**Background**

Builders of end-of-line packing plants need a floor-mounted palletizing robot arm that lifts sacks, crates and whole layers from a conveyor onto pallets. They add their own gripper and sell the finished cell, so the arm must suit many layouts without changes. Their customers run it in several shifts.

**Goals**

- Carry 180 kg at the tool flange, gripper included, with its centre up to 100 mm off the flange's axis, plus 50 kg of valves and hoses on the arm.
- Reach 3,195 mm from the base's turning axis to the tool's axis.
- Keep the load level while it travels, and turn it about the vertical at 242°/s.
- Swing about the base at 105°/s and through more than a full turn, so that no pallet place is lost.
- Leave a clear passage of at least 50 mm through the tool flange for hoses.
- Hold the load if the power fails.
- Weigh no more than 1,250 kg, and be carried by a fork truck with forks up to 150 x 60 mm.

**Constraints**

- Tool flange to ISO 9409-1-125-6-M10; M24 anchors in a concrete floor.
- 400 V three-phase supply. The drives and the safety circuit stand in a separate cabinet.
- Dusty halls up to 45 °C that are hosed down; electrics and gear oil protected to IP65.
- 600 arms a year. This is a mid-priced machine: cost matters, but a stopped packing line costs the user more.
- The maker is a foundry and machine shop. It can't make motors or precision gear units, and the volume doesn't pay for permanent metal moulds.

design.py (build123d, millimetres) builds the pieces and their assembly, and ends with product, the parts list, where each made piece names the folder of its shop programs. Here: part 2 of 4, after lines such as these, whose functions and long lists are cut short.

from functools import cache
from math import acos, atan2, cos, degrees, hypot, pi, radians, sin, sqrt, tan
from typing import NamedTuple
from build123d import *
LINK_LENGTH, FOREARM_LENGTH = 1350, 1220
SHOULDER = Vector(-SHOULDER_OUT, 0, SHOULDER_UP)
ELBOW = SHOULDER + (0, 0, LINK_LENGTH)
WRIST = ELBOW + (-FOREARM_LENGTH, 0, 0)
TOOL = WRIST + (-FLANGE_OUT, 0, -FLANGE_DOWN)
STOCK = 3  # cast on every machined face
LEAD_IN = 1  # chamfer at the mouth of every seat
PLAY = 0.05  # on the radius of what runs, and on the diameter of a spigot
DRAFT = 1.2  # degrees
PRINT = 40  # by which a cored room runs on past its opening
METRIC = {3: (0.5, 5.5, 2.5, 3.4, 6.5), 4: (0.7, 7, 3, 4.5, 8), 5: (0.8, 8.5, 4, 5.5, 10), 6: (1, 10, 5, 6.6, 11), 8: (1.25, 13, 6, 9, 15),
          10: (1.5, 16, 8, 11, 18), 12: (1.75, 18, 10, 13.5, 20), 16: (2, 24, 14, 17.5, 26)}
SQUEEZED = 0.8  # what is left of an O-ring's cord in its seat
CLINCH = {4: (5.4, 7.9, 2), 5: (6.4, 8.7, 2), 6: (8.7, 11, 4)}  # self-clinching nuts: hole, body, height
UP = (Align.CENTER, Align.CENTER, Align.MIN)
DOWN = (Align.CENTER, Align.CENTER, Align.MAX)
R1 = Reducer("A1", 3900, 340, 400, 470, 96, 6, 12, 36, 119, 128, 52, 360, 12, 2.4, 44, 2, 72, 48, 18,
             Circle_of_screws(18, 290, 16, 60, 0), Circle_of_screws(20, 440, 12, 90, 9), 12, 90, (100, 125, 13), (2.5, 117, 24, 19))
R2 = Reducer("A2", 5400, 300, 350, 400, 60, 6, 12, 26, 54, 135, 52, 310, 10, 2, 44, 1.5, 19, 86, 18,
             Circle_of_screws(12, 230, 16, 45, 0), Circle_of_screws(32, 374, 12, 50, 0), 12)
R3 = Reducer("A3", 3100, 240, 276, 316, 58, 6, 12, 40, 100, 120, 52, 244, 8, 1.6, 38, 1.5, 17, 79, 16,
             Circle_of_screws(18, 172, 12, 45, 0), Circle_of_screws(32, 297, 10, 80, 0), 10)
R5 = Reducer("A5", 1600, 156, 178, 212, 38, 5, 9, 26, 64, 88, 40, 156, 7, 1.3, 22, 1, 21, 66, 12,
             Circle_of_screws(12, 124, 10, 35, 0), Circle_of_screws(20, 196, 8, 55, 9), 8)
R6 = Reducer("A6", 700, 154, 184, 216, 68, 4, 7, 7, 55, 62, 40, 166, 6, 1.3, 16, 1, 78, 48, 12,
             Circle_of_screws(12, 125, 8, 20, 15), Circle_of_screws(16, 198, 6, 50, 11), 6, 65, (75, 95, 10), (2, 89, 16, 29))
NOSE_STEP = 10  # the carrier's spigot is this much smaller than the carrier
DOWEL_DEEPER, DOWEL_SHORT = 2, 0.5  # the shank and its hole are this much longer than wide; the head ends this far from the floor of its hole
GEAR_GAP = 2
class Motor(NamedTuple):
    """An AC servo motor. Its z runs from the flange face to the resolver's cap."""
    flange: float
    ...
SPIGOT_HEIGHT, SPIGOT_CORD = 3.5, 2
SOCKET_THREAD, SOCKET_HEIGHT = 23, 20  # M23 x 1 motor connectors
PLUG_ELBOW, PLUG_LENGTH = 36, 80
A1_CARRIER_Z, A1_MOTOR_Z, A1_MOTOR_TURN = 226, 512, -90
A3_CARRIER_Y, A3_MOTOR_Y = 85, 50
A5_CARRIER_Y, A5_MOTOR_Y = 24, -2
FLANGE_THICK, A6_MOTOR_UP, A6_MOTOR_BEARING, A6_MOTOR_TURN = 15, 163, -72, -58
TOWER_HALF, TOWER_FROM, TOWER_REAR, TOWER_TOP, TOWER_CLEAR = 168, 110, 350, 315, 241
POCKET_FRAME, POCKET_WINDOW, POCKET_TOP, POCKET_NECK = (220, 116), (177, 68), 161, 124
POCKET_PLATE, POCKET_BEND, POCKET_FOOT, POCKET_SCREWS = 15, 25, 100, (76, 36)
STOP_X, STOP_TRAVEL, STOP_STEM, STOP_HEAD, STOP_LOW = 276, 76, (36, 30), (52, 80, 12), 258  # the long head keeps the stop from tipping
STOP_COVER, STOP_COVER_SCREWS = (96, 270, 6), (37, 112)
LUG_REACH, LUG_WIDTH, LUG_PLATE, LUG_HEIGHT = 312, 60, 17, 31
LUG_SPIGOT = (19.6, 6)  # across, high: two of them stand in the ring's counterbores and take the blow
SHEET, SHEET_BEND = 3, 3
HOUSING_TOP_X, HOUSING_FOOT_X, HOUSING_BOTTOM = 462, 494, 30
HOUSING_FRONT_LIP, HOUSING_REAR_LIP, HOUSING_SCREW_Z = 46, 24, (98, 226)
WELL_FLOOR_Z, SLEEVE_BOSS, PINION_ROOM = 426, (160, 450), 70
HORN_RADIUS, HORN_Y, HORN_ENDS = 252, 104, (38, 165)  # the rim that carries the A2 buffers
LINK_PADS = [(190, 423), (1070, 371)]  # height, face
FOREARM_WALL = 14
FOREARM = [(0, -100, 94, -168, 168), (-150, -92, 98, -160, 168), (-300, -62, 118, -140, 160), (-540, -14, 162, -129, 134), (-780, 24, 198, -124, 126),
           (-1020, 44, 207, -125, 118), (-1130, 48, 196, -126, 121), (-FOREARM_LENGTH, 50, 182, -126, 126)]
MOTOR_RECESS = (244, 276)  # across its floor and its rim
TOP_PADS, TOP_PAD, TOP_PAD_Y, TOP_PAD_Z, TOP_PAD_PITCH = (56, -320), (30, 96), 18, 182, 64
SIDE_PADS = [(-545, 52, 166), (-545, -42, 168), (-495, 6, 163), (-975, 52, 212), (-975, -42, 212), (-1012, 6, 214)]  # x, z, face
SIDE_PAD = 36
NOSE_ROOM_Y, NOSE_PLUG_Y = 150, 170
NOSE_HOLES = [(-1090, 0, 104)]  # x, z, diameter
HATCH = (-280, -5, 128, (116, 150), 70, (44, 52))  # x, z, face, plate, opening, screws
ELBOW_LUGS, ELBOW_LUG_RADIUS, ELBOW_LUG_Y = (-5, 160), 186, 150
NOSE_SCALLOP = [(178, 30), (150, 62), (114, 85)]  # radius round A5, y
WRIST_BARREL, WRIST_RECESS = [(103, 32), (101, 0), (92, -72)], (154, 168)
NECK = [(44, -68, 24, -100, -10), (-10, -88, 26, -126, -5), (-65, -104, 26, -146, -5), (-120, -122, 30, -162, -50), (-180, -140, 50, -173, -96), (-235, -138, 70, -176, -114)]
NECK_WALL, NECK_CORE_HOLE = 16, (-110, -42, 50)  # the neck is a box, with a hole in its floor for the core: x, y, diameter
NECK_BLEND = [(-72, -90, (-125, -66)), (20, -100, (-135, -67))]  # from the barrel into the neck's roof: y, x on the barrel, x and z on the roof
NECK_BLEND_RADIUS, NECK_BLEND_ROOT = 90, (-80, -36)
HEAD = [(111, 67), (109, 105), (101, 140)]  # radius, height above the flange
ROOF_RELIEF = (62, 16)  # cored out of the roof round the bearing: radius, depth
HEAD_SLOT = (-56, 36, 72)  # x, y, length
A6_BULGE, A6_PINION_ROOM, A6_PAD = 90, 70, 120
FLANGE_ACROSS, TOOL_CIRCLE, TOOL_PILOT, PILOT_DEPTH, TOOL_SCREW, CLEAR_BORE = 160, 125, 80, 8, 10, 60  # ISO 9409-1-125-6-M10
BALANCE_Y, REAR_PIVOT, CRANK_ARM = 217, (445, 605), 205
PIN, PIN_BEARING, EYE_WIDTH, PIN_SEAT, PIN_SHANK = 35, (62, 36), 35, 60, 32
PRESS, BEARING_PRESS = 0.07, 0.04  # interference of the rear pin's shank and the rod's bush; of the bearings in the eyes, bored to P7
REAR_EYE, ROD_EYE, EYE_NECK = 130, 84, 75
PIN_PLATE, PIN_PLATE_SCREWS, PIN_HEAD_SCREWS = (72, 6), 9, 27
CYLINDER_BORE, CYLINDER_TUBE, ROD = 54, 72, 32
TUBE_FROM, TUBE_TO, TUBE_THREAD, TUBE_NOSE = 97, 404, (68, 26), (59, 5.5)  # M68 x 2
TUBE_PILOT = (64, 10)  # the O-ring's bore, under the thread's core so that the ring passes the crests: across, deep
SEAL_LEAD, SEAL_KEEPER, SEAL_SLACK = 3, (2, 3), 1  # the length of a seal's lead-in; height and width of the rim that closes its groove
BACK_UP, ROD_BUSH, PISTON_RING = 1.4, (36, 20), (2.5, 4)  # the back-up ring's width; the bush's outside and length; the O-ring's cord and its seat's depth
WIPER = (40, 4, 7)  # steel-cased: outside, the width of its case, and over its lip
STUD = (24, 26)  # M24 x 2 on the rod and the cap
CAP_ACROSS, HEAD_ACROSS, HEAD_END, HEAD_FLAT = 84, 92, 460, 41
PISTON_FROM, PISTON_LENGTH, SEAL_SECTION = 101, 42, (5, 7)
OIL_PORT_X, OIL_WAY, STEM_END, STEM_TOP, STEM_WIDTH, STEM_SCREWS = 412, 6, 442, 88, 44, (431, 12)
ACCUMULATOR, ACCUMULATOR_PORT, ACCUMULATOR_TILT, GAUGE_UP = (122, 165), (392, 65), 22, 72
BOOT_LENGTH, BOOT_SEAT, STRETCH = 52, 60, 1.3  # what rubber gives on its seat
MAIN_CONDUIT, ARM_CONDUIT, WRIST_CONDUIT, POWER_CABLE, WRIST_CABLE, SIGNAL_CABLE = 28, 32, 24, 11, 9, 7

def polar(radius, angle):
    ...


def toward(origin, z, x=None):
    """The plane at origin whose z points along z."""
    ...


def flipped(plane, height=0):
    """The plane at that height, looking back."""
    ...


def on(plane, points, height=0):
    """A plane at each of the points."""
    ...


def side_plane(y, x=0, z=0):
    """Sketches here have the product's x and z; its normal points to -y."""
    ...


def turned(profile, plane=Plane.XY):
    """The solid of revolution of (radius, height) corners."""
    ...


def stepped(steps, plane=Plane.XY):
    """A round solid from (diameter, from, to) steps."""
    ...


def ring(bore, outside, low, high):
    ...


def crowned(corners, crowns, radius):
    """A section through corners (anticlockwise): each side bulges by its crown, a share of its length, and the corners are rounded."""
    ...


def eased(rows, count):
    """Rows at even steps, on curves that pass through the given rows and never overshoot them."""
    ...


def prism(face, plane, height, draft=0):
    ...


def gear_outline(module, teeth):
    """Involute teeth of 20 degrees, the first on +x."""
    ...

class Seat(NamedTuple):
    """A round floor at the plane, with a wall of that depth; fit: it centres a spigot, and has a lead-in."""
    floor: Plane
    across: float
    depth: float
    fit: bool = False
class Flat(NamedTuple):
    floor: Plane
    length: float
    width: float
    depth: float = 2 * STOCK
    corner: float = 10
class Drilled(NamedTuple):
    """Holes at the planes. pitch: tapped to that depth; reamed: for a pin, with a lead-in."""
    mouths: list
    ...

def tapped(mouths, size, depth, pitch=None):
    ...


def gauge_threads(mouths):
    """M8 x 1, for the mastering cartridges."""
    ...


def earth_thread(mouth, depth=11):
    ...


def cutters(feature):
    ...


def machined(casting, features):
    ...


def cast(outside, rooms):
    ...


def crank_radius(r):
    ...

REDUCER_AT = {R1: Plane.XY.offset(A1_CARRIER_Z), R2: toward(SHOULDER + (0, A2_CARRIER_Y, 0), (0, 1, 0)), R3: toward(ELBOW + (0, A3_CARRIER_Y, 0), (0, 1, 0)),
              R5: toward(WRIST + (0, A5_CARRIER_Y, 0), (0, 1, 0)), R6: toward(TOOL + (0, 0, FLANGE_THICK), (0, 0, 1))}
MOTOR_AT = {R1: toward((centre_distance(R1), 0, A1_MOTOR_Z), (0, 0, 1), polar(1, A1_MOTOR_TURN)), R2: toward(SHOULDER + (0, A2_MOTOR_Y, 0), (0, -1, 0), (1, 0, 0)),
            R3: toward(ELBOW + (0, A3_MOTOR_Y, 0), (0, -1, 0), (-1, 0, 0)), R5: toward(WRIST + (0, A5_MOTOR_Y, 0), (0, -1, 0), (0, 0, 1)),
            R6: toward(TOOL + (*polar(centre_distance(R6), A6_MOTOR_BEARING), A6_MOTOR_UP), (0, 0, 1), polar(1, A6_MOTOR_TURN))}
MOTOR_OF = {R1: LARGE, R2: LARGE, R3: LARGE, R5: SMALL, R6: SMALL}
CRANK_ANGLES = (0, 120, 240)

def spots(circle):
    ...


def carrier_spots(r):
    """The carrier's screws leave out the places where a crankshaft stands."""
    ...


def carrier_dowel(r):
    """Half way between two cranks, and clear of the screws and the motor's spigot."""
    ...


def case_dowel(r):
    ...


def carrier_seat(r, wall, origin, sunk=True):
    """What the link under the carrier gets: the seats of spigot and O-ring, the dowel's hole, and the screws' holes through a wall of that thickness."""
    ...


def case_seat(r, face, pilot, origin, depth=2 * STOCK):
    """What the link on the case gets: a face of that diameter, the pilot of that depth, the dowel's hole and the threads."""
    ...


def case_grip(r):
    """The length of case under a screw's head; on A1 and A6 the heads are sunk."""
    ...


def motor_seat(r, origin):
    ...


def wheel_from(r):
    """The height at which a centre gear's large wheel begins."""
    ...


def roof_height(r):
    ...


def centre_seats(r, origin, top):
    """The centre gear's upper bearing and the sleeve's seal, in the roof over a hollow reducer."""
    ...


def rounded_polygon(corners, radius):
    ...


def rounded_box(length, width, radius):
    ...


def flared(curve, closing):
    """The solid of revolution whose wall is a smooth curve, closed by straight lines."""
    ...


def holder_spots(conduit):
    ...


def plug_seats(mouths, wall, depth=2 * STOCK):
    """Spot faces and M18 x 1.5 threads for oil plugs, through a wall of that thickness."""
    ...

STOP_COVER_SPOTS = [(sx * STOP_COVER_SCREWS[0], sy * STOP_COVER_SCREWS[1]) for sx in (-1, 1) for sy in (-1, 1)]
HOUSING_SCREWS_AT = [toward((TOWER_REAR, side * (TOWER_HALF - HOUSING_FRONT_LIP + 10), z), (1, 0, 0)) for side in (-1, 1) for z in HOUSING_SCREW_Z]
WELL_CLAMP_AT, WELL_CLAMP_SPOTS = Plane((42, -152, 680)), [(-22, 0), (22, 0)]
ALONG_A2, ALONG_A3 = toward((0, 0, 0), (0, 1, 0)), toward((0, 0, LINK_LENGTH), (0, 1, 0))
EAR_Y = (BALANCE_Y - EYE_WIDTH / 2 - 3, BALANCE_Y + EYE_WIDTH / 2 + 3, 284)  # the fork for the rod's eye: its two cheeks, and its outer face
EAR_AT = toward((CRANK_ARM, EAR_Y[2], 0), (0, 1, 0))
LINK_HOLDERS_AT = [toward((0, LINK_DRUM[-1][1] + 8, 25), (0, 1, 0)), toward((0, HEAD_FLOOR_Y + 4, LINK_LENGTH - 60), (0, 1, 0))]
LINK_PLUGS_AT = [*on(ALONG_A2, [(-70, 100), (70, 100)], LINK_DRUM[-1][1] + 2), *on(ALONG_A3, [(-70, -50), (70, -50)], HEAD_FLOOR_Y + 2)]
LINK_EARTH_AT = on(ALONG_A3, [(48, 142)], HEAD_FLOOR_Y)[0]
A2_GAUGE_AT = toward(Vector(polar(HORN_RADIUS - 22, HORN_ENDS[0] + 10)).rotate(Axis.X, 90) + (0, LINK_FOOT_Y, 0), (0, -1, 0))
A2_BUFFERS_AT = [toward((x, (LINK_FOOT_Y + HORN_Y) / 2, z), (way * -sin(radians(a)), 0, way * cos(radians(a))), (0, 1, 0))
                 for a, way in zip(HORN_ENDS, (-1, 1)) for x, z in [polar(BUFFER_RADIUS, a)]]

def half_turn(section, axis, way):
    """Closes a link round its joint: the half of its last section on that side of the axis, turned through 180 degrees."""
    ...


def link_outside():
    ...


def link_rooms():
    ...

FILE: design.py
def link_features():
    pads = [toward((0, face, z), (0, 1, 0)) for z, face in LINK_PADS]
    return [*case_seat(R2, 2 * HORN_RADIUS + 8, 35, SHOULDER), *case_seat(R3, R3.flange + 14, R3.length - R3.flange_to + 1, SHOULDER, 40),
            Seat(EAR_AT, 84, 2 * STOCK), Drilled([EAR_AT], PIN, EAR_Y[2] - EAR_Y[0] + 32, reamed=True), tapped(on(EAR_AT, [(0, -PIN_HEAD_SCREWS), (0, PIN_HEAD_SCREWS)]), 8, 16),
            *(Flat(pad, 124, 58) for pad in pads), tapped([p for pad in pads for p in on(pad, [(-18, 0), (18, 0)])], 8, 8), tapped(A2_BUFFERS_AT, 10, 19),
            *(Flat(holder, 96, 42) for holder in LINK_HOLDERS_AT), tapped([p for holder in LINK_HOLDERS_AT for p in on(holder, holder_spots(ARM_CONDUIT))], 6, 10),
            *plug_seats(LINK_PLUGS_AT, 20), gauge_threads([A2_GAUGE_AT]), earth_thread(LINK_EARTH_AT, 13)]


def make_link_arm():
    return machined(cast(link_outside(), link_rooms()), link_features())


# ---------------------------------------------------------------- forearm
ALONG_A5 = toward((-FOREARM_LENGTH, 0, 0), (0, 1, 0))
NOSE_FACE_Y = A5_CARRIER_Y + R5.flange_to
HATCH_AT = toward((HATCH[0], HATCH[2], HATCH[1]), (0, 1, 0))
HATCH_SPOTS = [(sx * HATCH[5][0], sy * HATCH[5][1]) for sx in (-1, 1) for sy in (-1, 1)]
SIDE_PADS_AT = [toward((x, face, z), (0, 1, 0)) for x, z, face in SIDE_PADS]
NOSE_PLUGS_AT = on(ALONG_A5, [(-22, -52), (22, 52)], NOSE_PLUG_Y)
A3_GAUGE_AT = toward(Vector(polar(ELBOW_LUG_RADIUS + 22, ELBOW_LUGS[1])).rotate(Axis.X, 90) + (0, 130, 0), Vector(polar(1, ELBOW_LUGS[1])).rotate(Axis.X, 90), (0, 1, 0))
A5_GAUGE_AT, NOSE_NOTCH_AT = toward((-FOREARM_LENGTH, 112, -136), (0, -1, 0)), Plane((-FOREARM_LENGTH - 14, 98, 113))
A3_BUFFERS_AT = [toward(Vector(x, ELBOW_LUG_Y - 19, z) + face * 20, face, (0, 1, 0)) for a, way in zip(ELBOW_LUGS, (-1, 1))
                 for x, z in [polar(ELBOW_LUG_RADIUS, a)] for face in [Vector(way * -sin(radians(a)), 0, way * cos(radians(a)))]]


def forearm_section(row, wall=0):
    x, near, far, bottom, top = row
    near, far, bottom, top = near + wall, far - wall, bottom + wall, top - wall
    middle, half = (near + far) / 2, (far - near) / 2
    corners = [(middle - 0.42 * half, bottom + 3), (middle + 0.5 * half, bottom + 3), (far - 4, 0.62 * bottom), (far - 4, 0.62 * top),
               (middle + 0.5 * half, top - 3), (middle - 0.42 * half, top - 3), (near + 5, 0.5 * top), (near + 5, 0.5 * bottom)]
    return Plane.YZ.offset(x) * crowned(corners, (0.04, 0.07, 0.025, 0.07, 0.04, 0.06, 0.035, 0.06), 16)


@cache
def forearm_outside():
    with BuildPart() as part:
        loft([forearm_section(row) for row in eased(FOREARM, 14)])
        add(half_turn(forearm_section(FOREARM[0]), Axis.Y, (0, 0, 1)))
        add(half_turn(forearm_section(FOREARM[-1]), Axis((-FOREARM_LENGTH, 0, 0), (0, -1, 0)), (0, 0, 1)))
        add(turned([(0, 40), (R3.carrier / 2 + 26, 40), (R3.carrier / 2 + 14, A3_CARRIER_Y + R3.spigot + STOCK + 1), (0, A3_CARRIER_Y + R3.spigot + STOCK + 1)], ALONG_A2))
        for x in TOP_PADS:
            add(prism(rounded_box(TOP_PAD[0] + 3, TOP_PAD[1] + 3, 10), Plane((x, TOP_PAD_Y, 95)), TOP_PAD_Z + STOCK - 95, DRAFT))
        for pad in SIDE_PADS_AT:
            add(prism(rounded_box(SIDE_PAD, SIDE_PAD, 6), pad.offset(-26), 26 + STOCK))
        add(prism(rounded_box(*HATCH[3], 14), HATCH_AT.offset(-45), 45 + STOCK))
        add(prism(rounded_box(26, 44, 10), toward(A5_GAUGE_AT.origin + (0, 0, 9), (0, 1, 0)), 26))
        for angle in ELBOW_LUGS:
            lug = rounded_polygon([(ELBOW_LUG_RADIUS - 22, -20), (ELBOW_LUG_RADIUS + 22, -20), (ELBOW_LUG_RADIUS + 22, 20), (ELBOW_LUG_RADIUS - 22, 20)], 5)
            root = rounded_polygon([(140, -34), (ELBOW_LUG_RADIUS + 21, -19), (ELBOW_LUG_RADIUS + 21, 19), (140, 34)], 5)
            add(prism(Rot(0, 0, angle) * lug, side_plane(ELBOW_LUG_Y), ELBOW_LUG_Y - 70))
            add(prism(Rot(0, 0, angle) * root, side_plane(88), 56))
    return part.part


def forearm_rooms():
    with BuildPart() as inside:
        loft([forearm_section(row, FOREARM_WALL) for row in eased(FOREARM, 14)])
        split(bisect_by=Plane.YZ.offset(-85), keep=Keep.BOTTOM)
        split(bisect_by=Plane.YZ.offset(-FOREARM_LENGTH + 70))
        for x, z, across in NOSE_HOLES:
            add(stepped([(across, 150, 250)], toward((x, 0, z), (0, 1, 0))))
        add(turned([(0, -150), (MOTOR_RECESS[1] / 2 + 20, -150), (MOTOR_RECESS[0] / 2 + 14, 150), (0, 150)], ALONG_A2), mode=Mode.SUBTRACT)
        add(stepped([(R5.flange + 16, 0, NOSE_ROOM_Y + FOREARM_WALL)], ALONG_A5), mode=Mode.SUBTRACT)
        add(turned([(0, 0), (NOSE_SCALLOP[0][0] + 20, 0), *((radius + 10, y + FOREARM_WALL) for radius, y in NOSE_SCALLOP), (0, NOSE_FACE_Y + FOREARM_WALL)], ALONG_A5), mode=Mode.SUBTRACT)
        add(stepped([(HATCH[4], -70, PRINT)], HATCH_AT))
    floor, rim = A3_MOTOR_Y - STOCK, FOREARM[0][1]
    recess = turned([(0, rim - PRINT), (MOTOR_RECESS[1] / 2, rim - PRINT), (MOTOR_RECESS[1] / 2, rim), (MOTOR_RECESS[1] / 2 - 4, floor - 110), (MOTOR_RECESS[0] / 2, floor), (PINION_ROOM / 2, floor),
                     (PINION_ROOM / 2, A3_CARRIER_Y + PRINT), (0, A3_CARRIER_Y + PRINT)], ALONG_A2)
    nose = turned([(0, NOSE_SCALLOP[0][1]), *NOSE_SCALLOP, (R5.body / 2 - STOCK, NOSE_FACE_Y - STOCK),
                   (R5.body / 2 - STOCK, A5_CARRIER_Y + R5.length + 5), (R5.body / 2 + 1, A5_CARRIER_Y + R5.length + 5), (R5.body / 2 - 12, NOSE_ROOM_Y), (0, NOSE_ROOM_Y)], ALONG_A5)
    return [inside.part, recess, nose]


def forearm_features():
    pads = [Plane((x, TOP_PAD_Y, TOP_PAD_Z)) for x in TOP_PADS]
    return [Seat(ALONG_A2.offset(A3_CARRIER_Y + R3.spigot), R3.body + 22, 12), *carrier_seat(R3, A3_CARRIER_Y - A3_MOTOR_Y, ELBOW), *motor_seat(R3, ELBOW),
            *case_seat(R5, R5.flange + 12, R5.length - R5.flange_to + 1, ELBOW),
            *(Flat(pad, TOP_PAD[0] + 14, TOP_PAD[1] + 14) for pad in pads), tapped([p for pad in pads for p in on(pad, [(0, -TOP_PAD_PITCH / 2), (0, TOP_PAD_PITCH / 2)])], 12, 20),
            *(Flat(pad, SIDE_PAD + 10, SIDE_PAD + 10) for pad in SIDE_PADS_AT), tapped(SIDE_PADS_AT, 6, 12),
            Flat(HATCH_AT, HATCH[3][0] + 6, HATCH[3][1] + 10), tapped(on(HATCH_AT, HATCH_SPOTS), 6, 12), tapped(A3_BUFFERS_AT, 10, 19),
            Flat(NOSE_NOTCH_AT, 34, 60, 16), *plug_seats(NOSE_PLUGS_AT, 24, 26), gauge_threads([A3_GAUGE_AT, A5_GAUGE_AT])]


def make_forearm():
    return machined(cast(forearm_outside(), forearm_rooms()), forearm_features())


# ---------------------------------------------------------------- wrist housing
HEAD_AT = Plane(TOOL - WRIST)
A6_PAD_AT = toward(MOTOR_AT[R6].origin - WRIST, (0, 0, 1), MOTOR_AT[R6].x_dir)
WRIST_BRACKET_AT = toward(TOOL - WRIST + (40, 108, 106), (0, 1, 0))
WRIST_BRACKET_SPOTS = [(20, -14), (20, 14)]
WRIST_PLUG_AT = toward(TOOL - WRIST + (-32, -114, 104), (0, -1, 0))
A6_GAUGE_AT = on(WRIST_BRACKET_AT, [(-18, 0)])[0]


def neck_section(x, near, far, bottom, top):
    return Plane.YZ.offset(x) * crowned([(0.72 * near, bottom), (0.8 * far, bottom), (far, top), (near, 0.2 * bottom + 0.8 * top)], (0.05, 0.02, 0.03, 0.07), 14)


def neck_blend_section(y, barrel, roof):
    with BuildSketch(side_plane(y)) as section:
        with BuildLine():
            RadiusArc((barrel, 0), roof, NECK_BLEND_RADIUS)
            Polyline(roof, NECK_BLEND_ROOT, (barrel, 0))
        make_face()
    return section.sketch.face()


@cache
def wrist_outside():
    with BuildPart() as part:
        add(turned([(0, WRIST_BARREL[0][1]), *WRIST_BARREL, (0, WRIST_BARREL[-1][1])], ALONG_A2))
        loft([neck_section(*row) for row in eased(NECK, 8)])
        loft([neck_blend_section(*row) for row in NECK_BLEND])
        add(Pos(HEAD_AT.origin) * flared(HEAD, [(HEAD[-1][0] - 4, HEAD[-1][1] + 3), (0, HEAD[-1][1] + 3), (0, HEAD[0][1])]))
        add(turned([(0, -80), (A6_BULGE / 2 - 12, -80), (A6_BULGE / 2, -68), (A6_BULGE / 2 + 4, -20), (0, -20)], A6_PAD_AT))
        add(prism(rounded_box(A6_PAD, A6_PAD, 12), A6_PAD_AT.offset(-26), 26 + STOCK))
        add(prism(Pos(-10, A6_PAD / 2 - 12) * rounded_box(50, 22, 8), A6_PAD_AT.offset(-40), 20))
        add(prism(rounded_box(70, 56, 8), WRIST_BRACKET_AT.offset(-45), 45 + STOCK))
        add(turned([(0, -28), (18, -28), (15, STOCK), (0, STOCK)], WRIST_PLUG_AT))
    return part.part


def wrist_rooms():
    floor, rim = A5_MOTOR_Y - STOCK, WRIST_BARREL[-1][1]
    recess = turned([(0, rim - PRINT - 30), (WRIST_RECESS[1] / 2, rim - PRINT - 30), (WRIST_RECESS[1] / 2, rim), (WRIST_RECESS[0] / 2, floor), (R5.bore / 2 + 4, floor),
                     (R5.bore / 2 + 4, A5_CARRIER_Y + PRINT), (0, A5_CARRIER_Y + PRINT)], ALONG_A2)
    roof = FLANGE_THICK + roof_height(R6) - STOCK
    with BuildPart() as oil:
        add(stepped([(R6.body - 2 * STOCK, HEAD[0][1] - PRINT, HEAD[0][1] + 14), (R6.body + 4, HEAD[0][1] + 14, roof), (R6.sleeve - 4, roof, HEAD[-1][1] + PRINT)], HEAD_AT))
        add(Pos(HEAD_AT.origin) * turned([(ROOF_RELIEF[0], roof), (R6.body / 2 + 2, roof), (R6.body / 2 - 8, roof + ROOF_RELIEF[1]), (ROOF_RELIEF[0] + 5, roof + ROOF_RELIEF[1])]))
        add(stepped([(A6_PINION_ROOM, FLANGE_THICK + wheel_from(R6) - 3 - A6_MOTOR_UP, PRINT)], A6_PAD_AT))
    with BuildPart() as pocket:
        loft([Plane.YZ.offset(x) * crowned([(0.72 * near + 12, bottom + NECK_WALL - 4), (0.8 * far - 14, bottom + NECK_WALL - 4), (far - NECK_WALL, top - NECK_WALL - 4), (0.84 * near + 12, 0.2 * bottom + 0.8 * top - NECK_WALL)], (0.01,) * 4, 10)
              for x, near, far, bottom, top in eased(NECK, 8)[2:7]])
        add([stepped([(WRIST_RECESS[1] + 2 * NECK_WALL, -150, 150)], ALONG_A2), stepped([(2 * HEAD[0][0] + 8, -50, 300)], HEAD_AT)], mode=Mode.SUBTRACT)
        add(stepped([(NECK_CORE_HOLE[2], NECK[3][3] - PRINT, NECK[3][3] + 2 * NECK_WALL)], Plane((*NECK_CORE_HOLE[:2], 0))))
    return [recess, oil.part, pocket.part]


def wrist_features():
    return [Seat(ALONG_A2.offset(A5_CARRIER_Y + R5.spigot), R5.flange + 14, 2 * STOCK), *carrier_seat(R5, A5_CARRIER_Y - A5_MOTOR_Y, WRIST), *motor_seat(R5, WRIST),
            *case_seat(R6, R6.flange + 14, 12, WRIST), *centre_seats(R6, WRIST, HEAD[-1][1] + 3 - FLANGE_THICK), Flat(A6_PAD_AT, A6_PAD + 8, A6_PAD + 8), *motor_seat(R6, WRIST)[1:],
            Flat(on(HEAD_AT, [HEAD_SLOT[:2]], HEAD[-1][1])[0], 10, HEAD_SLOT[2], 4, 4), Flat(WRIST_BRACKET_AT, 84, 70), tapped(on(WRIST_BRACKET_AT, WRIST_BRACKET_SPOTS), 6, 11), gauge_threads([A6_GAUGE_AT]), *plug_seats([WRIST_PLUG_AT], 32)]


def make_wrist_housing():
    return machined(cast(wrist_outside(), wrist_rooms()), wrist_features())


# ================================================================ reducers: bought as units, drawn with their parts
def levels(r):
    """The heights at which the front bearing, the discs and the rear bearing begin, and the bearings' width."""
    width, front = round(0.16 * r.length), r.case_from + round(0.07 * r.length) + 2
    return front, front + width, r.length - round(0.1 * r.length) - width, width


def races(r):
    """The main bearings' bore and outside."""
    return round(0.95 * r.carrier), (r.pin_circle + r.body) / 2


def posts(r):
    """The carrier's posts: their places and diameter."""
    return [polar((r.bore + r.pin_circle) / 4, a + 60) for a in CRANK_ANGLES], (r.pin_circle - r.bore) / 4


def crank_spots(r):
    return [polar(crank_radius(r), a) for a in CRANK_ANGLES]


def throw(r):
    """Across a crank's eccentric with its needle cage."""
    return round(r.journal + 2 * r.eccentric + 4)


def cord(r):
    return 3 if r.body > 200 else 2


def carrier_thread(r):
    """How deep the carrier's threads go."""
    return levels(r)[1] - 5


def make_reducer_case(r):
    _, discs, rear, _ = levels(r)
    screws, groove = r.case_screws, r.flange_to + LEAD_IN + 1
    with BuildPart() as part:
        add(ring(r.pin_circle, r.body - PLAY, r.case_from, r.length))
        if r is R6:
            add(turned([(r.body / 2 - 1, r.flange_from), (r.flange / 2 - 5, r.flange_from), (r.flange / 2 + 3, r.flange_to - 14), (r.flange / 2 + 3, r.flange_to), (r.body / 2 - 1, r.flange_to)]))
        else:
            add(ring(r.body - 2, r.flange, r.flange_from, r.flange_to))
        add([stepped([(races(r)[1], 0, discs)]), stepped([(races(r)[1], rear, r.length)]), ring(r.body - 1.6 * cord(r), r.body, groove, groove + 1.3 * cord(r))], mode=Mode.SUBTRACT)
        with Locations((0, 0, discs)), PolarLocations(r.pin_circle / 2, r.pins):
            Cylinder(r.pin / 2, rear - discs, align=UP)
        with Locations(*spots(screws)):
            Cylinder(METRIC[screws.size][3] / 2, r.flange_to, align=UP, mode=Mode.SUBTRACT)
            if r.sleeve:
                Cylinder(METRIC[screws.size][4] / 2, r.flange_to - case_grip(r), align=UP, mode=Mode.SUBTRACT)
        with Locations((*case_dowel(r), r.flange_to)):
            Cylinder(r.dowel / 2, r.dowel, align=DOWN, mode=Mode.SUBTRACT)
        if r is R1:
            with Locations((0, 0, r.flange_from)), PolarLocations(r.flange / 2, screws.count):
                Box(40, 32, 40, align=UP, mode=Mode.SUBTRACT)
    return part.part


def make_reducer_carrier(r):
    front, discs, rear, width = levels(r)
    places, across = posts(r)
    with BuildPart() as part:
        add(stepped([(r.carrier - NOSE_STEP - PLAY, 0, r.spigot + 1), (r.carrier, r.spigot + 1, front), (races(r)[0], front, discs - 0.2)]))
        with Locations(*[(x, y, discs - 0.2) for x, y in places]):
            Cylinder(across / 2, rear - discs + 0.4, align=UP)
        Cylinder(r.bore / 2, discs, align=UP, mode=Mode.SUBTRACT)
        if r.sleeve:
            Cylinder(r.sleeve / 2 + SLEEVE_COLLAR[0], SLEEVE_COLLAR[1], align=UP, mode=Mode.SUBTRACT)
        with Locations(*[(x, y, discs - width - PLAY / 2) for x, y in crank_spots(r)]):
            Cylinder(r.journal / 2 + PLAY, width, align=UP, mode=Mode.SUBTRACT)
        with Locations(*carrier_spots(r)):
            Cylinder(r.carrier_screws.size / 2, carrier_thread(r), align=UP, mode=Mode.SUBTRACT)
        with Locations(carrier_dowel(r)):
            Cylinder(r.dowel / 2, r.dowel, align=UP, mode=Mode.SUBTRACT)
    return part.part


def make_reducer_plate(r):
    """The carrier's end plate, which stands on the posts."""
    _, _, rear, width = levels(r)
    with BuildPart() as part:
        add(stepped([(races(r)[0], rear + 0.2, rear + width), (r.carrier, rear + width, r.length)]))
        Cylinder(r.bore / 2, r.length, align=UP, mode=Mode.SUBTRACT)
        with Locations(*crank_spots(r)):
            add(stepped([(r.journal + 2 * PLAY, rear, rear + width + PLAY / 2), (0.6 * r.journal + 2, rear + width + PLAY / 2, r.length)]), mode=Mode.SUBTRACT)
        if r.sleeve:
            add(stepped([(r.centre_bearing[1], r.length - r.centre_bearing[2], r.length)]), mode=Mode.SUBTRACT)
    return part.part


def make_reducer_disc(r, second):
    """A cycloidal disc, with one lobe fewer than there are pins; the second runs half a turn of the cranks behind."""
    _, discs, rear, _ = levels(r)
    e, count, rim = -r.eccentric if second else r.eccentric, 8 * (r.pins - 1), []
    for k in range(count):
        t = 360 * k / count
        centre = Vector(polar(r.pin_circle / 2, t)) - polar(e, r.pins * t)
        outward = (Vector(polar(r.pin_circle / 2, t)) - polar(e * r.pins, r.pins * t)).normalized()
        rim.append(centre - outward * (r.pin / 2 + 0.2))
    places, across = posts(r)
    with BuildPart() as part:
        with BuildSketch():
            with BuildLine():
                Spline(*rim, periodic=True)
            make_face()
            Circle(r.bore / 2 + r.eccentric, mode=Mode.SUBTRACT)
            with Locations(*crank_spots(r)):
                Circle(throw(r) / 2 + PLAY, mode=Mode.SUBTRACT)
            with Locations(*places):
                Circle(across / 2 + r.eccentric + 1, mode=Mode.SUBTRACT)
        extrude(amount=(rear - discs) / 2 - 0.2, dir=(0, 0, 1))
    return part.part


def make_reducer_crank(r):
    """A crankshaft with its gear; the roller bearings are drawn as part of its journals."""
    _, discs, rear, width = levels(r)
    with BuildPart() as part:
        add(stepped([(r.journal, discs - width, rear + width), (0.6 * r.journal, rear + width, r.length + GEAR_GAP)]))
        for e, low in ((r.eccentric, discs), (-r.eccentric, (discs + rear) / 2)):
            with Locations((e, 0, low)):
                Cylinder(throw(r) / 2, (rear - discs) / 2, align=UP)
        add(prism(gear_outline(r.module, r.crank_teeth), Plane.XY.offset(r.length + GEAR_GAP), r.gear_width))
    return part.part


def make_race(bore, outside, width, inner, inner_width=None):
    """One ring of a rolling bearing; the inner one carries the row of balls, drawn as a band."""
    step, land = (outside - bore) / 8, 0.22 * (inner_width or width) - ((inner_width or width) - width) / 2
    a, b = bore / 2, outside / 2
    if inner:
        return turned([(a, 0), (a + step, 0), (a + step, land), (b - step, land), (b - step, width - land), (a + step, width - land), (a + step, width), (a, width)])
    lip, track = b - 1.6 * step, b - step + PLAY
    return turned([(b, 0), (lip, 0), (lip, land - PLAY), (track, land - PLAY), (track, width - land + PLAY), (lip, width - land + PLAY), (lip, width), (b, width)])


def make_shaft_seal(shaft, outside, width):
    """DIN 3760 A, with its lip as it sits on the shaft; the open side faces the oil at +z."""
    r, room = shaft / 2, (outside - shaft) / 2
    rim = [(0.93, 0), (1, 0.1), (1, 0.9), (0.93, 1), (0.76, 1), (0.72, 0.95), (0.72, 0.28)]
    lip = [(0.3, 0.28), (0.25, 0.42), (0.3, 0.56), (0.3, 0.76), (0.36, 0.8), (0.36, 0.88), (0.3, 0.95), (0.23, 0.95), (0, 0.72), (0.2, 0.28), (0.22, 0)]
    with BuildPart() as part:
        with BuildSketch(Plane.XZ):
            with BuildLine():
                Polyline(*((r + a * room, b * width) for a, b in rim), *((r + a * width, b * width) for a, b in lip), close=True)
            make_face()
            with Locations((r + 0.34 * width, 0.66 * width)):
                Circle(0.07 * width)  # the garter spring
        revolve(axis=Axis.Z)
    return part.part


def make_o_ring(bore, section):
    with BuildPart() as part:
        Torus((bore + section) / 2, section / 2)
    return part.part


def make_centre_gear(r):
    """Runs round the cable sleeve: the motor's pinion drives its wheel, and its small teeth drive the cranks."""
    hub, _, width = r.centre_bearing
    module, teeth, face, _ = r.wheel
    with BuildPart() as part:
        add(stepped([(hub, r.length - width, roof_height(r) + width)]))
        add(stepped([(hub + 5, wheel_from(r) + face, roof_height(r))]))
        add(prism(gear_outline(r.module, r.input_teeth), Plane.XY.offset(r.length + 1), wheel_from(r) - r.length - 1))
        add(prism(gear_outline(module, teeth), Plane.XY.offset(wheel_from(r)), face))
        add(ring(hub + 30, module * teeth - 30, wheel_from(r) + face / 2, wheel_from(r) + face), mode=Mode.SUBTRACT)
        Cylinder(r.sleeve / 2 + 1, 2 * r.length, align=UP, mode=Mode.SUBTRACT)
    return part.part


SLEEVE_COLLAR = (6, 4)  # stands out, thick
SLEEVE_TOP = {R1: SLEEVE_BOSS[1] + 5 - A1_CARRIER_Z, R6: HEAD[-1][1] + 3 - FLANGE_THICK}
SLEEVE_BORE = {R1: 80, R6: CLEAR_BORE}


def sleeve_profile(r):
    bore, outside, collar, top = SLEEVE_BORE[r] / 2, r.sleeve / 2, r.sleeve / 2 + SLEEVE_COLLAR[0] - PLAY, SLEEVE_TOP[r]
    return [(bore, 2 * PLAY), (collar, 2 * PLAY), (collar, SLEEVE_COLLAR[1]), (outside, SLEEVE_COLLAR[1]), (outside, top - LEAD_IN), (outside - LEAD_IN, top), (bore, top)]


def make_sleeve(r):
    return turned(sleeve_profile(r))


# ================================================================ motors: bought as units, drawn with their parts
def motor_levels(m):
    """The stator's two ends, and where the rear bearing, the brake and the resolver begin."""
    return m.bearing[2] + 14, *(round(share * m.rear_length) for share in (0.6, 0.63, 0.73, 0.94))


def motor_back(m):
    """Across the room of the brake."""
    return min(m.stator[0], m.rear - 16)


def socket_planes(m):
    return [toward((m.front / 2 + SOCKET_HEIGHT, side * m.sockets[1], m.sockets[0]), (1, 0, 0), (0, 0, 1)) for side in (1, -1)]


def make_motor_housing(m):
    start, end, bearing, brake, _ = motor_levels(m)
    head = METRIC[m.screws.size][1]
    with BuildPart() as part:
        with BuildSketch():
            Rectangle(m.flange, m.flange)
            Circle(m.corners / 2, mode=Mode.INTERSECT)
            with Locations(*spots(m.screws)):
                Circle(METRIC[m.screws.size][3] / 2, mode=Mode.SUBTRACT)
        extrude(amount=m.flange_thick)
        for across, low, high in ((m.front, m.flange_thick, m.front_length), (m.rear, m.front_length, m.rear_length)):
            with BuildSketch(Plane.XY.offset(low)) as section:
                Rectangle(across, across)
                chamfer(section.vertices(), 0.14 * across)
                with Locations(*spots(m.screws)):
                    Circle(head / 2 + 3, mode=Mode.SUBTRACT)
            extrude(amount=high - low)
        Cylinder((m.spigot - PLAY) / 2, SPIGOT_HEIGHT, align=DOWN)
        with Locations((m.front / 2 + SOCKET_HEIGHT - 12, 0, m.sockets[0])):
            Box(24, 2 * m.sockets[1] + 34, 36, align=(Align.MAX, Align.CENTER, Align.CENTER))
        add([stepped([(SOCKET_THREAD, -13, 0)], socket) for socket in socket_planes(m)])
        add(stepped([(m.bearing[0] + 15, -SPIGOT_HEIGHT, 6), (m.bearing[1], 6, 6 + m.bearing[2]), (m.stator[0], 6 + m.bearing[2], end + 4), (m.bearing[1], end + 4, bearing + m.bearing[2]),
                     (m.bearing[0] + 10, bearing + m.bearing[2], brake), (motor_back(m), brake, m.rear_length)]), mode=Mode.SUBTRACT)
    return part.part


def make_motor_cap(m):
    foot, crown, height = m.cap
    with BuildPart() as part:
        add(turned([(motor_back(m) / 2, -4), (motor_back(m) / 2, 0), (foot / 2 - 1, 0), (foot / 2, 1), (crown / 2, height), (0, height), (0, height - 3), (crown / 2 - 6, height - 3), (crown / 2 - 6, -4)]))
    return part.part

def make_stator(m):
    """Laminations, with the winding's heads at both ends."""
    start, end, *_ = motor_levels(m)
    outside, bore = m.stator[0] / 2, m.stator[1] / 2
    return turned([(bore + 4, start), (outside - 6, start), (outside - 6, start + 14), (outside, start + 14), (outside, end - 14), (outside - 6, end - 14), (outside - 6, end), (bore + 4, end),
                   (bore + 4, end - 14), (bore, end - 14), (bore, start + 14), (bore + 4, start + 14)])


def make_rotor(m):
    """Shaft, magnets, the brake's disc and the key."""
    start, end, bearing, brake, resolver = motor_levels(m)
    journal, shoulder = m.bearing[0], 6 + m.bearing[2]
    with BuildPart() as part:
        add(stepped([(m.shaft, -m.shaft_length, -SPIGOT_HEIGHT), (journal, -SPIGOT_HEIGHT, shoulder), (journal + 6, shoulder, start + 14), (m.stator[1] - 2, start + 14, end - 14),
                     (journal + 6, end - 14, bearing), (journal, bearing, brake + 6), (motor_back(m) - 24, brake + 6, brake + 12), (journal - 8, brake + 12, resolver), (12, resolver, m.rear_length + 4)]))
        width, top, length = m.key
        with BuildSketch(toward((0, 0, -m.shaft_length + length / 2 + 2), (1, 0, 0), (0, 0, 1))):
            SlotOverall(length, width - PLAY)
        extrude(amount=top)
    return part.part


def make_brake(m):
    """Spring-applied: its coil lifts the plate off the rotor's disc."""
    *_, brake, resolver = motor_levels(m)
    outside, bore, disc = motor_back(m) / 2, m.bearing[0] / 2 + 2, motor_back(m) / 2 - 10
    return turned([(bore, brake), (outside, brake), (outside, resolver - 4), (bore, resolver - 4), (bore, brake + 12.3), (disc, brake + 12.3), (disc, brake + 5.7), (bore, brake + 5.7)])


def make_resolver(m):
    return ring(13, m.cap[1] - 12, motor_levels(m)[4] + 2, m.rear_length + 4)


def make_motor_plug():
    """M23, angled: z is the socket's axis, and the cable leaves along x."""
    with BuildPart() as part:
        add(stepped([(30, -10, 4), (26, 4, PLUG_ELBOW - 4)]))
        add(turned([(0, -13), (10, -13), (13, -10), (13, PLUG_LENGTH - 20), (10, PLUG_LENGTH), (0, PLUG_LENGTH)], toward((0, 0, PLUG_ELBOW / 2 + 2), (1, 0, 0))))
        Cylinder(SOCKET_THREAD / 2, 10, align=DOWN, mode=Mode.SUBTRACT)
    return part.part


# ================================================================ pinions: z runs from the motor's flange face
class Pinion(NamedTuple):
    motor: Motor
    module: float
    teeth: int
    teeth_from: float
    teeth_to: float


def pinion_of(r):
    along = lambda height: abs(MOTOR_AT[r].to_local_coords(REDUCER_AT[r].offset(height).origin).Z)
    if r.sleeve:
        return Pinion(MOTOR_OF[r], r.wheel[0], r.wheel[3], along(wheel_from(r) + r.wheel[2] + 1), along(wheel_from(r) - 1))
    return Pinion(MOTOR_OF[r], r.module, r.input_teeth, along(r.length + 1), along(r.length + GEAR_GAP + r.gear_width + 1))


HUB_FROM, CHIP_ROOM, SET_SCREW = 6, 6, (6, 22)  # M6 on the key, at that height


def pinion_steps(p):
    """Hub, the neck that lets the hob run out, and the teeth's blank."""
    hub_to, root, tip = p.motor.shaft_length + CHIP_ROOM + 5, p.module * (p.teeth - 2.5), p.module * (p.teeth + 2)
    if root > p.motor.hub:
        return [(p.motor.hub, HUB_FROM, p.teeth_from), (tip, p.teeth_from, p.teeth_to)]
    return [(p.motor.hub, HUB_FROM, hub_to), (int(root) - 1, hub_to, p.teeth_from), (tip, p.teeth_from, p.teeth_to)]


def pinion_bore(p):
    """The H7 bore for the motor's shaft, and the room for the broach's chips."""
    m = p.motor
    return [(m.shaft + 0.02, HUB_FROM, m.shaft_length), (2 * m.key[1] + 3, m.shaft_length, m.shaft_length + CHIP_ROOM)]


def make_pinion(r):
    p = pinion_of(r)
    width, top, _ = p.motor.key
    with BuildPart() as part:
        add(stepped(pinion_steps(p)[:-1]))
        chamfer(part.edges().filter_by(GeomType.CIRCLE).sort_by(Axis.Z)[0], LEAD_IN)
        add(prism(gear_outline(p.module, p.teeth), Plane.XY.offset(p.teeth_from), p.teeth_to - p.teeth_from))
        add(stepped(pinion_bore(p)), mode=Mode.SUBTRACT)
        with Locations((0, 0, HUB_FROM)):
            Cone(p.motor.shaft / 2 + 0.5, p.motor.shaft / 2 - 0.5, 1, align=UP, mode=Mode.SUBTRACT)
            Box(top + 0.3, width, p.motor.shaft_length - HUB_FROM, align=(Align.MIN, Align.CENTER, Align.MIN), mode=Mode.SUBTRACT)
        add(stepped([(SET_SCREW[0], 0, p.motor.hub)], toward((0, 0, SET_SCREW[1]), (1, 0, 0))), mode=Mode.SUBTRACT)
    return part.part


def input_turn(r):
    """The turn at which the input gear's teeth stand in the gaps of the crank gears."""
    return 180 / r.input_teeth * (r.crank_teeth % 2 == 0)


def pinion_plane(r):
    motor, reducer, turn = MOTOR_AT[r], REDUCER_AT[r], input_turn(r)
    if r.sleeve:
        at = reducer.to_local_coords(motor.origin)
        bearing = degrees(atan2(at.Y, at.X))
        turn = bearing + 180 - (0.5 - (bearing - turn) * r.wheel[1] / 360) * 360 / r.wheel[3]
    return toward(motor.origin, -motor.z_dir, reducer.x_dir.rotate(Axis((0, 0, 0), reducer.z_dir), turn))


# ================================================================ flange and stops
def flange_profile():
    outside, nose, top = FLANGE_ACROSS / 2, (R6.carrier - NOSE_STEP) / 2, FLANGE_THICK + R6.spigot
    return [(CLEAR_BORE / 2, PILOT_DEPTH), (TOOL_PILOT / 2, PILOT_DEPTH), (TOOL_PILOT / 2, LEAD_IN), (TOOL_PILOT / 2 + LEAD_IN, 0), (outside - LEAD_IN, 0), (outside, LEAD_IN), (outside, top),
            (nose + LEAD_IN, top), (nose, top - LEAD_IN), (nose, FLANGE_THICK), (CLEAR_BORE / 2, FLANGE_THICK)]


def flange_features():
    face, size = flipped(Plane.XY), R6.carrier_screws.size
    heads = [flipped(p) for p in on(Plane.XY, carrier_spots(R6), size + 1)]
    return [*(Seat(p, METRIC[size][4], size + 1.5) for p in heads), Drilled(heads, METRIC[size][3], FLANGE_THICK - size),
            tapped(on(face, [polar(TOOL_CIRCLE / 2, 30 + 60 * k) for k in range(6)]), TOOL_SCREW, FLANGE_THICK + 1), Drilled(on(face, [(TOOL_CIRCLE / 2, 0)]), 10, FLANGE_THICK + 1, reamed=True),
            Drilled(on(Plane.XY, [carrier_dowel(R6)], FLANGE_THICK), R6.dowel, R6.dowel + DOWEL_DEEPER, reamed=True)]


def make_flange():
    return machined(turned(flange_profile()), flange_features())


LUG_SPOTS = [(x, y) for x, y in spots(R1.case_screws) if x < 0 and abs(y) < LUG_WIDTH]
LUG_Z = A1_CARRIER_Z + R1.flange_from - LUG_PLATE


def lug_outline():
    inner, outer = R1.body / 2 + 6, R1.flange / 2
    return rounded_polygon([(-inner, -58), (-inner, 58), (-outer, 58), (-outer - 14, LUG_WIDTH / 2), (-LUG_REACH, LUG_WIDTH / 2), (-LUG_REACH, -LUG_WIDTH / 2), (-outer - 14, -LUG_WIDTH / 2), (-outer, -58)], 11)


def make_stop_lug():
    with BuildPart() as part:
        extrude(lug_outline(), amount=LUG_HEIGHT, dir=(0, 0, 1))
        with Locations((-R1.flange / 2 - 2, 0, LUG_PLATE)):
            Box(60, 200, LUG_HEIGHT, align=(Align.MIN, Align.CENTER, Align.MIN), mode=Mode.SUBTRACT)
        spigot, top, edge = LUG_SPIGOT[0] / 2, LUG_PLATE + LUG_SPIGOT[1], LEAD_IN / 2
        with Locations(*LUG_SPOTS):
            add(turned([(0, LUG_PLATE), (spigot, LUG_PLATE), (spigot, top - edge), (spigot - edge, top), (0, top)]))
            Hole(METRIC[R1.case_screws.size][3] / 2)
    return part.part


def make_trailing_stop():
    """The lug pushes it across its slot, so that A1 turns more than once round."""
    with BuildPart() as part:
        Box(*STOP_HEAD, align=UP)
        extrude(rounded_box(*STOP_STEM, 8), amount=TOWER_TOP - STOP_HEAD[2] - 0.5 - STOP_LOW, dir=(0, 0, -1))
    return part.part


# ================================================================ sheet pieces
def bend_profile(thickness, radius, along, up):
    """The section of an angle: its outer corner at the origin, legs along +x and +y."""
    with BuildSketch() as section:
        Polygon((0, 0), (along, 0), (along, thickness), (thickness, thickness), (thickness, up), (0, up), align=None)
        fillet(section.vertices().sort_by_distance((0, 0, 0))[0], radius + thickness)
        fillet(section.vertices().sort_by_distance((thickness, thickness, 0))[0], radius)
    return section.face()


def make_fork_pocket():
    (width, height), low = POCKET_FRAME, POCKET_TOP - POCKET_FRAME[1]
    with BuildPart() as part:
        add(prism(bend_profile(POCKET_PLATE, POCKET_BEND, POCKET_FOOT, low + 1), side_plane(POCKET_NECK / 2), POCKET_NECK))
        with BuildSketch(Plane.YZ):
            with Locations((0, low + height / 2)):
                RectangleRounded(width, height, 14)
                RectangleRounded(*POCKET_WINDOW, 6, mode=Mode.SUBTRACT)
        extrude(amount=POCKET_PLATE)
        add(cutters(pocket_holes()), mode=Mode.SUBTRACT)
    return part.part


def pocket_holes():
    return Drilled(on(Plane.XY, [(POCKET_SCREWS[0], side * POCKET_SCREWS[1]) for side in (-1, 1)], POCKET_PLATE), METRIC[12][3], POCKET_PLATE + 1)


def make_stop_cover():
    with BuildPart() as part:
        with BuildSketch():
            RectangleRounded(*STOP_COVER[:2], 8)
            with Locations(*STOP_COVER_SPOTS):
                Circle(METRIC[8][3] / 2, mode=Mode.SUBTRACT)
            with Locations((-STOP_X, 0)):
                Circle(TOWER_CLEAR + 1, mode=Mode.SUBTRACT)
        extrude(amount=STOP_COVER[2])
    return part.part


HOUSING_TOP = TOWER_TOP + SHEET
HOUSING_SLANT = Vector(HOUSING_TOP_X - HOUSING_FOOT_X, 0, HOUSING_TOP - HOUSING_BOTTOM)
PANEL_AT = toward((HOUSING_FOOT_X, 0, HOUSING_BOTTOM), (HOUSING_SLANT.Z, 0, -HOUSING_SLANT.X), (0, 1, 0))  # its y runs up the slope
PANEL_SPOTS = [(side * (TOWER_HALF - HOUSING_REAR_LIP + 8), up) for side in (-1, 1) for up in (65, 135, 205)]
MOTOR_SOCKET, MOTOR_SOCKET_OPENING, MOTOR_SOCKET_SCREWS = (-105, 105), (36, 86), (16, 55)  # size 16B
DATA_SOCKET, EARTH_BOLT = (20, 105), (90, 70)
MOTOR_SOCKET_SPOTS = [(MOTOR_SOCKET[0] + sx * MOTOR_SOCKET_SCREWS[0], MOTOR_SOCKET[1] + sy * MOTOR_SOCKET_SCREWS[1]) for sx in (-1, 1) for sy in (-1, 1)]


def make_connector_housing():
    corner = SHEET + SHEET_BEND
    with BuildPart() as part:
        half = Pos(-TOWER_HALF, HOUSING_TOP) * Rot(0, 0, -90) * bend_profile(SHEET, SHEET_BEND, HOUSING_TOP - HOUSING_BOTTOM, TOWER_HALF)
        add(prism(half, Plane.YZ.offset(TOWER_REAR), HOUSING_FOOT_X - TOWER_REAR))
        split(bisect_by=PANEL_AT, keep=Keep.BOTTOM)
        with Locations((HOUSING_TOP_X, 0, HOUSING_TOP - corner - 4)):
            Box(10, 3 * TOWER_HALF, 20, align=(Align.MIN, Align.CENTER, Align.MIN), mode=Mode.SUBTRACT)
        front = toward((TOWER_REAR, -TOWER_HALF, HOUSING_BOTTOM), (0, 0, 1))
        rear = toward((HOUSING_FOOT_X, -TOWER_HALF, HOUSING_BOTTOM), HOUSING_SLANT, (0, 1, 0))
        start, end = HOUSING_FRONT_LIP + 6, HOUSING_TOP - HOUSING_BOTTOM - HOUSING_FRONT_LIP - 22  # the lips end clear of the brake's punch and ram
        for edge, legs, relief in ((front, (corner + 3, HOUSING_FRONT_LIP), (corner + 2, SHEET)), (rear, (HOUSING_REAR_LIP, corner + 3), (SHEET, corner + 2))):
            add(edge.offset(start - 4).location * Solid.make_box(*relief, end - start + 8), mode=Mode.SUBTRACT)
            add(prism(bend_profile(SHEET, SHEET_BEND, *legs), edge.offset(start), end - start))
        mirror(about=Plane.XZ)
        add([cutter for holes in housing_holes() for cutter in cutters(holes)], mode=Mode.SUBTRACT)
    return part.part


def housing_holes():
    return [Drilled([p.offset(SHEET) for p in HOUSING_SCREWS_AT], METRIC[8][3], SHEET + 1), Drilled(on(PANEL_AT, PANEL_SPOTS), CLINCH[5][0], SHEET + 1)]


def make_connector_panel():
    with BuildPart() as part:
        with BuildSketch():
            with Locations((0, HOUSING_SLANT.length / 2)):
                RectangleRounded(2 * TOWER_HALF, HOUSING_SLANT.length, 6)
            with Locations(*PANEL_SPOTS):
                Circle(METRIC[5][3] / 2, mode=Mode.SUBTRACT)
            with Locations(MOTOR_SOCKET):
                RectangleRounded(*MOTOR_SOCKET_OPENING, 3, mode=Mode.SUBTRACT)
        extrude(amount=SHEET)
        add([cutter for holes in panel_holes() for cutter in cutters(holes)], mode=Mode.SUBTRACT)
    return part.part


def panel_holes():
    face = Plane.XY.offset(SHEET)
    return [Drilled(on(face, MOTOR_SOCKET_SPOTS), CLINCH[4][0], SHEET + 1), Drilled(on(face, [DATA_SOCKET]), SOCKET_THREAD + 0.4, SHEET + 1), Drilled(on(face, [EARTH_BOLT]), METRIC[8][3], SHEET + 1)]


WELL_EYE = (-4, 45)  # where the harness passes the well's bracket


def make_well_bracket():
    with BuildPart() as part:
        with BuildSketch():
            with Locations((0, 28)):
                RectangleRounded(70, 84, 12)
            with Locations(*WELL_CLAMP_SPOTS):
                Circle(METRIC[6][3] / 2, mode=Mode.SUBTRACT)
            with Locations(WELL_EYE):
                Circle(MAIN_CONDUIT / 2 + 3, mode=Mode.SUBTRACT)
        extrude(amount=SHEET)
    return part.part


class Shelf(NamedTuple):
    """An angle that lies on a pad (its z = 0) and carries a conduit's holder on a shelf at its top edge, which is toward -y."""
    left: float
    right: float
    low: float
    top: float
    reach: float  # of the shelf; negative: back over the pad
    holes: tuple
    holder: tuple  # x, z, turn
    conduit: float


ELBOW_SHELF = Shelf(-58, 58, 75, -80, 84, tuple(HATCH_SPOTS), (-12, 46, 38), ARM_CONDUIT)
WRIST_SHELF = Shelf(-2, 62, 28, -74, -62, tuple(WRIST_BRACKET_SPOTS), (28, -32, 40), WRIST_CONDUIT)


def shelf_holder(s):
    """The holder's plane on the shelf: the conduit runs along its y."""
    x, z, turn = s.holder
    return toward((x, s.top, z), (0, -1, 0), (cos(radians(turn)), 0, -sin(radians(turn))))


def make_shelf(s):
    with BuildPart() as part:
        over = s.reach > 0
        corner = toward((s.left if over else s.right, s.top, 0 if over else SHEET), (1 if over else -1, 0, 0), (0, 1, 0))
        add(prism(bend_profile(SHEET, SHEET_BEND, s.low - s.top, abs(s.reach)), corner, s.right - s.left))
        fillet(part.edges().filter_by(Axis.Z).group_by(Axis.Y)[-1], 8)
        fillet(part.edges().filter_by(Axis.Y).group_by(Axis.Z)[-1 if over else 0], 8)
        with Locations(*s.holes):
            Cylinder(METRIC[6][3] / 2, SHEET, align=UP, mode=Mode.SUBTRACT)
        add(cutters(shelf_holes(s)), mode=Mode.SUBTRACT)
    return part.part


def shelf_holes(s):
    return Drilled(on(shelf_holder(s), holder_spots(s.conduit)), CLINCH[6][0], SHEET + 1)


# ================================================================ counterbalance: z runs from the rear pivot along the rod, and x is up
REAR_PIN_AT = Vector(REAR_PIVOT[0], BALANCE_Y, REAR_PIVOT[1])
FRONT_PIN_AT = SHOULDER + (CRANK_ARM, BALANCE_Y, 0)
BALANCE_LENGTH = (FRONT_PIN_AT - REAR_PIN_AT).length
BALANCE_WAY = (FRONT_PIN_AT - REAR_PIN_AT).normalized()
BALANCE_AT = toward(REAR_PIN_AT, BALANCE_WAY, Vector(0, 1, 0).cross(BALANCE_WAY))
ROD_SHOULDERS = (PISTON_FROM + STUD[1] + 2, BALANCE_LENGTH - EYE_NECK)
ROD_SEAL_AT, EYE_BORE = OIL_PORT_X + 10, PIN_BEARING[0] - BEARING_PRESS
SEAL_GROOVE = SEAL_SECTION[1] + SEAL_SLACK
PISTON_SEAL_AT = PISTON_FROM + PISTON_LENGTH - SEAL_KEEPER[1] - SEAL_GROOVE
WIPER_FROM = HEAD_END - WIPER[1]
BUSH_FROM = WIPER_FROM - ROD_BUSH[1]
RELIEF = (3.2, 4)  # of a thread: off its diameter, wide


def eye_outline(across):
    with BuildSketch() as outline:
        Circle(across / 2)
        Rectangle(EYE_NECK, 44, align=(Align.MIN, Align.CENTER))
        fillet(outline.vertices().filter_by(lambda v: 1 < v.X < EYE_NECK - 1), 12)
    return outline.face()


def eye_thread():
    return tapped([toward((EYE_NECK, 0, 0), (1, 0, 0))], STUD[0], STUD[1] + 3, 2)


def make_eye(across):
    """z is its pin's axis, and x points to its thread."""
    with BuildPart() as part:
        add(prism(eye_outline(across), Plane.XY.offset(-EYE_WIDTH / 2), EYE_WIDTH))
        Hole(EYE_BORE / 2)
        chamfer(part.edges().filter_by(GeomType.CIRCLE).filter_by(lambda e: abs(e.radius - EYE_BORE / 2) < 0.01).sort_by(Axis.Z)[-1], LEAD_IN)
        add(cutters(eye_thread()), mode=Mode.SUBTRACT)
    return part.part


def stud(shoulder, way, across=STUD[0], length=STUD[1]):
    """A threaded end with its chamfer and its relief, from the tip to the shoulder."""
    r, neck = across / 2, (across - RELIEF[0]) / 2
    return [(r - 1.5, shoulder + way * length), (r, shoulder + way * (length - 1.5)), (r, shoulder + way * RELIEF[1]), (neck, shoulder + way * RELIEF[1]), (neck, shoulder)]


def threaded_mouth(mouth, floor):
    """The bore that takes the tube's thread and pilot, from its mouth to its floor."""
    way, r, pilot = 1 if floor > mouth else -1, TUBE_THREAD[0] / 2, TUBE_PILOT[0] / 2
    end = floor - way * TUBE_PILOT[1]
    return [(r + 1, mouth), (r, mouth + way), (r, end), (r - 1, end), (pilot, end + way * SEAL_LEAD), (pilot, floor)]


def cap_profile():
    mouth = TUBE_FROM + TUBE_THREAD[1]
    return [(0, EYE_NECK - STUD[1]), *stud(EYE_NECK, -1), (CAP_ACROSS / 2 - 2, EYE_NECK), (CAP_ACROSS / 2, EYE_NECK + 2), (CAP_ACROSS / 2, mouth), *threaded_mouth(mouth, TUBE_FROM), (0, TUBE_FROM)]


BREATHER_AT = toward((CAP_ACROSS / 2, 0, (EYE_NECK + TUBE_FROM) / 2), (1, 0, 0))


def cap_features():
    return [tapped([BREATHER_AT], 10, 10, 1), Drilled([BREATHER_AT], 5, 28), Drilled([Plane((20, 0, TUBE_FROM))], 4, 10)]


def make_cylinder_cap():
    return machined(turned(cap_profile()), cap_features())


def tube_profile():
    def end(z, way):
        nose, thread, outside, length = TUBE_NOSE[0] / 2, TUBE_THREAD[0] / 2, CYLINDER_TUBE / 2, TUBE_THREAD[1] + 4
        bore, pilot = CYLINDER_BORE / 2, TUBE_PILOT[0] / 2 - 2 * PLAY
        return [(bore, z + way * SEAL_LEAD), (bore + LEAD_IN, z), (nose - 0.5, z), (nose, z + way * 0.5), (nose, z + way * TUBE_NOSE[1]), (pilot, z + way * TUBE_NOSE[1]),
                (pilot, z + way * TUBE_PILOT[1]), (thread - 1.25, z + way * TUBE_PILOT[1]), (thread, z + way * (TUBE_PILOT[1] + 1.25)),
                (thread, z + way * (length - RELIEF[1])), (thread - RELIEF[0] / 2, z + way * (length - RELIEF[1])), (thread - RELIEF[0] / 2, z + way * length), (outside, z + way * length)]
    return end(TUBE_FROM, 1) + end(TUBE_TO, -1)[::-1]


def make_cylinder_tube():
    return turned(tube_profile())


def head_profile():
    mouth, outside, seal, land, bush = TUBE_TO - TUBE_THREAD[1], HEAD_ACROSS / 2, ROD / 2 + SEAL_SECTION[0], ROD / 2 + 2 * PLAY, ROD_BUSH[0] / 2
    wiper, edge, keeper, groove = WIPER[0] / 2, LEAD_IN / 2, seal - SEAL_KEEPER[0], ROD_SEAL_AT - SEAL_SLACK
    rim = groove - SEAL_KEEPER[1]
    return [*threaded_mouth(mouth, TUBE_TO), (seal + 3, TUBE_TO), (seal + 3, rim), (keeper + LEAD_IN, rim), (keeper, rim + LEAD_IN), (keeper, groove),
            (seal, groove), (seal, groove + SEAL_GROOVE), (land, groove + SEAL_GROOVE),
            (land, BUSH_FROM), (bush, BUSH_FROM), (bush, WIPER_FROM - edge), (bush + edge, WIPER_FROM), (wiper, WIPER_FROM), (wiper, HEAD_END - edge), (wiper + edge, HEAD_END),
            (BOOT_SEAT / 2, HEAD_END), (BOOT_SEAT / 2, HEAD_END - 12), (outside - 2, HEAD_END - 12), (outside, HEAD_END - 14), (outside, mouth)]


STEM_PLACES = [Rot(0, 0, 0), Rot(0, 0, 180)]
STEM_SPOTS = [(side * STEM_SCREWS[1], STEM_SCREWS[0]) for side in (-1, 1)]


def head_features():
    at = lambda points: [Plane(place * Plane.YZ.offset(HEAD_FLAT).location * Pos(*p)) for place in STEM_PLACES for p in points]
    return [*(Flat(p, 64, 110) for p in at([(0, OIL_PORT_X)])), Drilled(at([(0, OIL_PORT_X)]), OIL_WAY, 20), tapped(at(STEM_SPOTS), 8, 15)]


def make_cylinder_head():
    return machined(turned(head_profile()), head_features())


def piston_profile():
    outside, end, thread = CYLINDER_BORE / 2 - PLAY, PISTON_FROM + PISTON_LENGTH, STUD[0] / 2
    seat, ring_seat = CYLINDER_BORE / 2 - SEAL_SECTION[0], ROD / 2 + SQUEEZED * PISTON_RING[0]
    keeper, rim = seat + SEAL_KEEPER[0], PISTON_SEAL_AT + SEAL_GROOVE
    return [(thread, PISTON_FROM), (outside - LEAD_IN, PISTON_FROM), (outside, PISTON_FROM + LEAD_IN), (outside, PISTON_SEAL_AT), (seat, PISTON_SEAL_AT),
            (seat, rim), (keeper, rim), (keeper, end - LEAD_IN), (keeper - LEAD_IN, end),
            (ring_seat + LEAD_IN / 2, end), (ring_seat, end - LEAD_IN / 2), (ring_seat, end - PISTON_RING[1]), (ROD / 2 + PLAY, end - PISTON_RING[1]), (ROD / 2 + PLAY, ROD_SHOULDERS[0]), (thread, ROD_SHOULDERS[0])]


def make_piston():
    return turned(piston_profile())


def rod_profile():
    rear, front = ROD_SHOULDERS
    return [(0, rear - STUD[1]), *stud(rear, -1), (ROD / 2 - LEAD_IN, rear), (ROD / 2, rear + LEAD_IN), (ROD / 2, front - LEAD_IN), (ROD / 2 - LEAD_IN, front), *stud(front, 1)[::-1], (0, front + STUD[1])]


def make_piston_rod():
    return turned(rod_profile())


ACCUMULATOR_AT = toward((ACCUMULATOR_PORT[1], 0, ACCUMULATOR_PORT[0]), (sin(radians(ACCUMULATOR_TILT)), 0, -cos(radians(ACCUMULATOR_TILT))), (0, 1, 0))
STEM_PORTS_AT = [toward((GAUGE_UP, side * STEM_WIDTH / 2, OIL_PORT_X + 2), (0, side, 0)) for side in (-1, 1)]
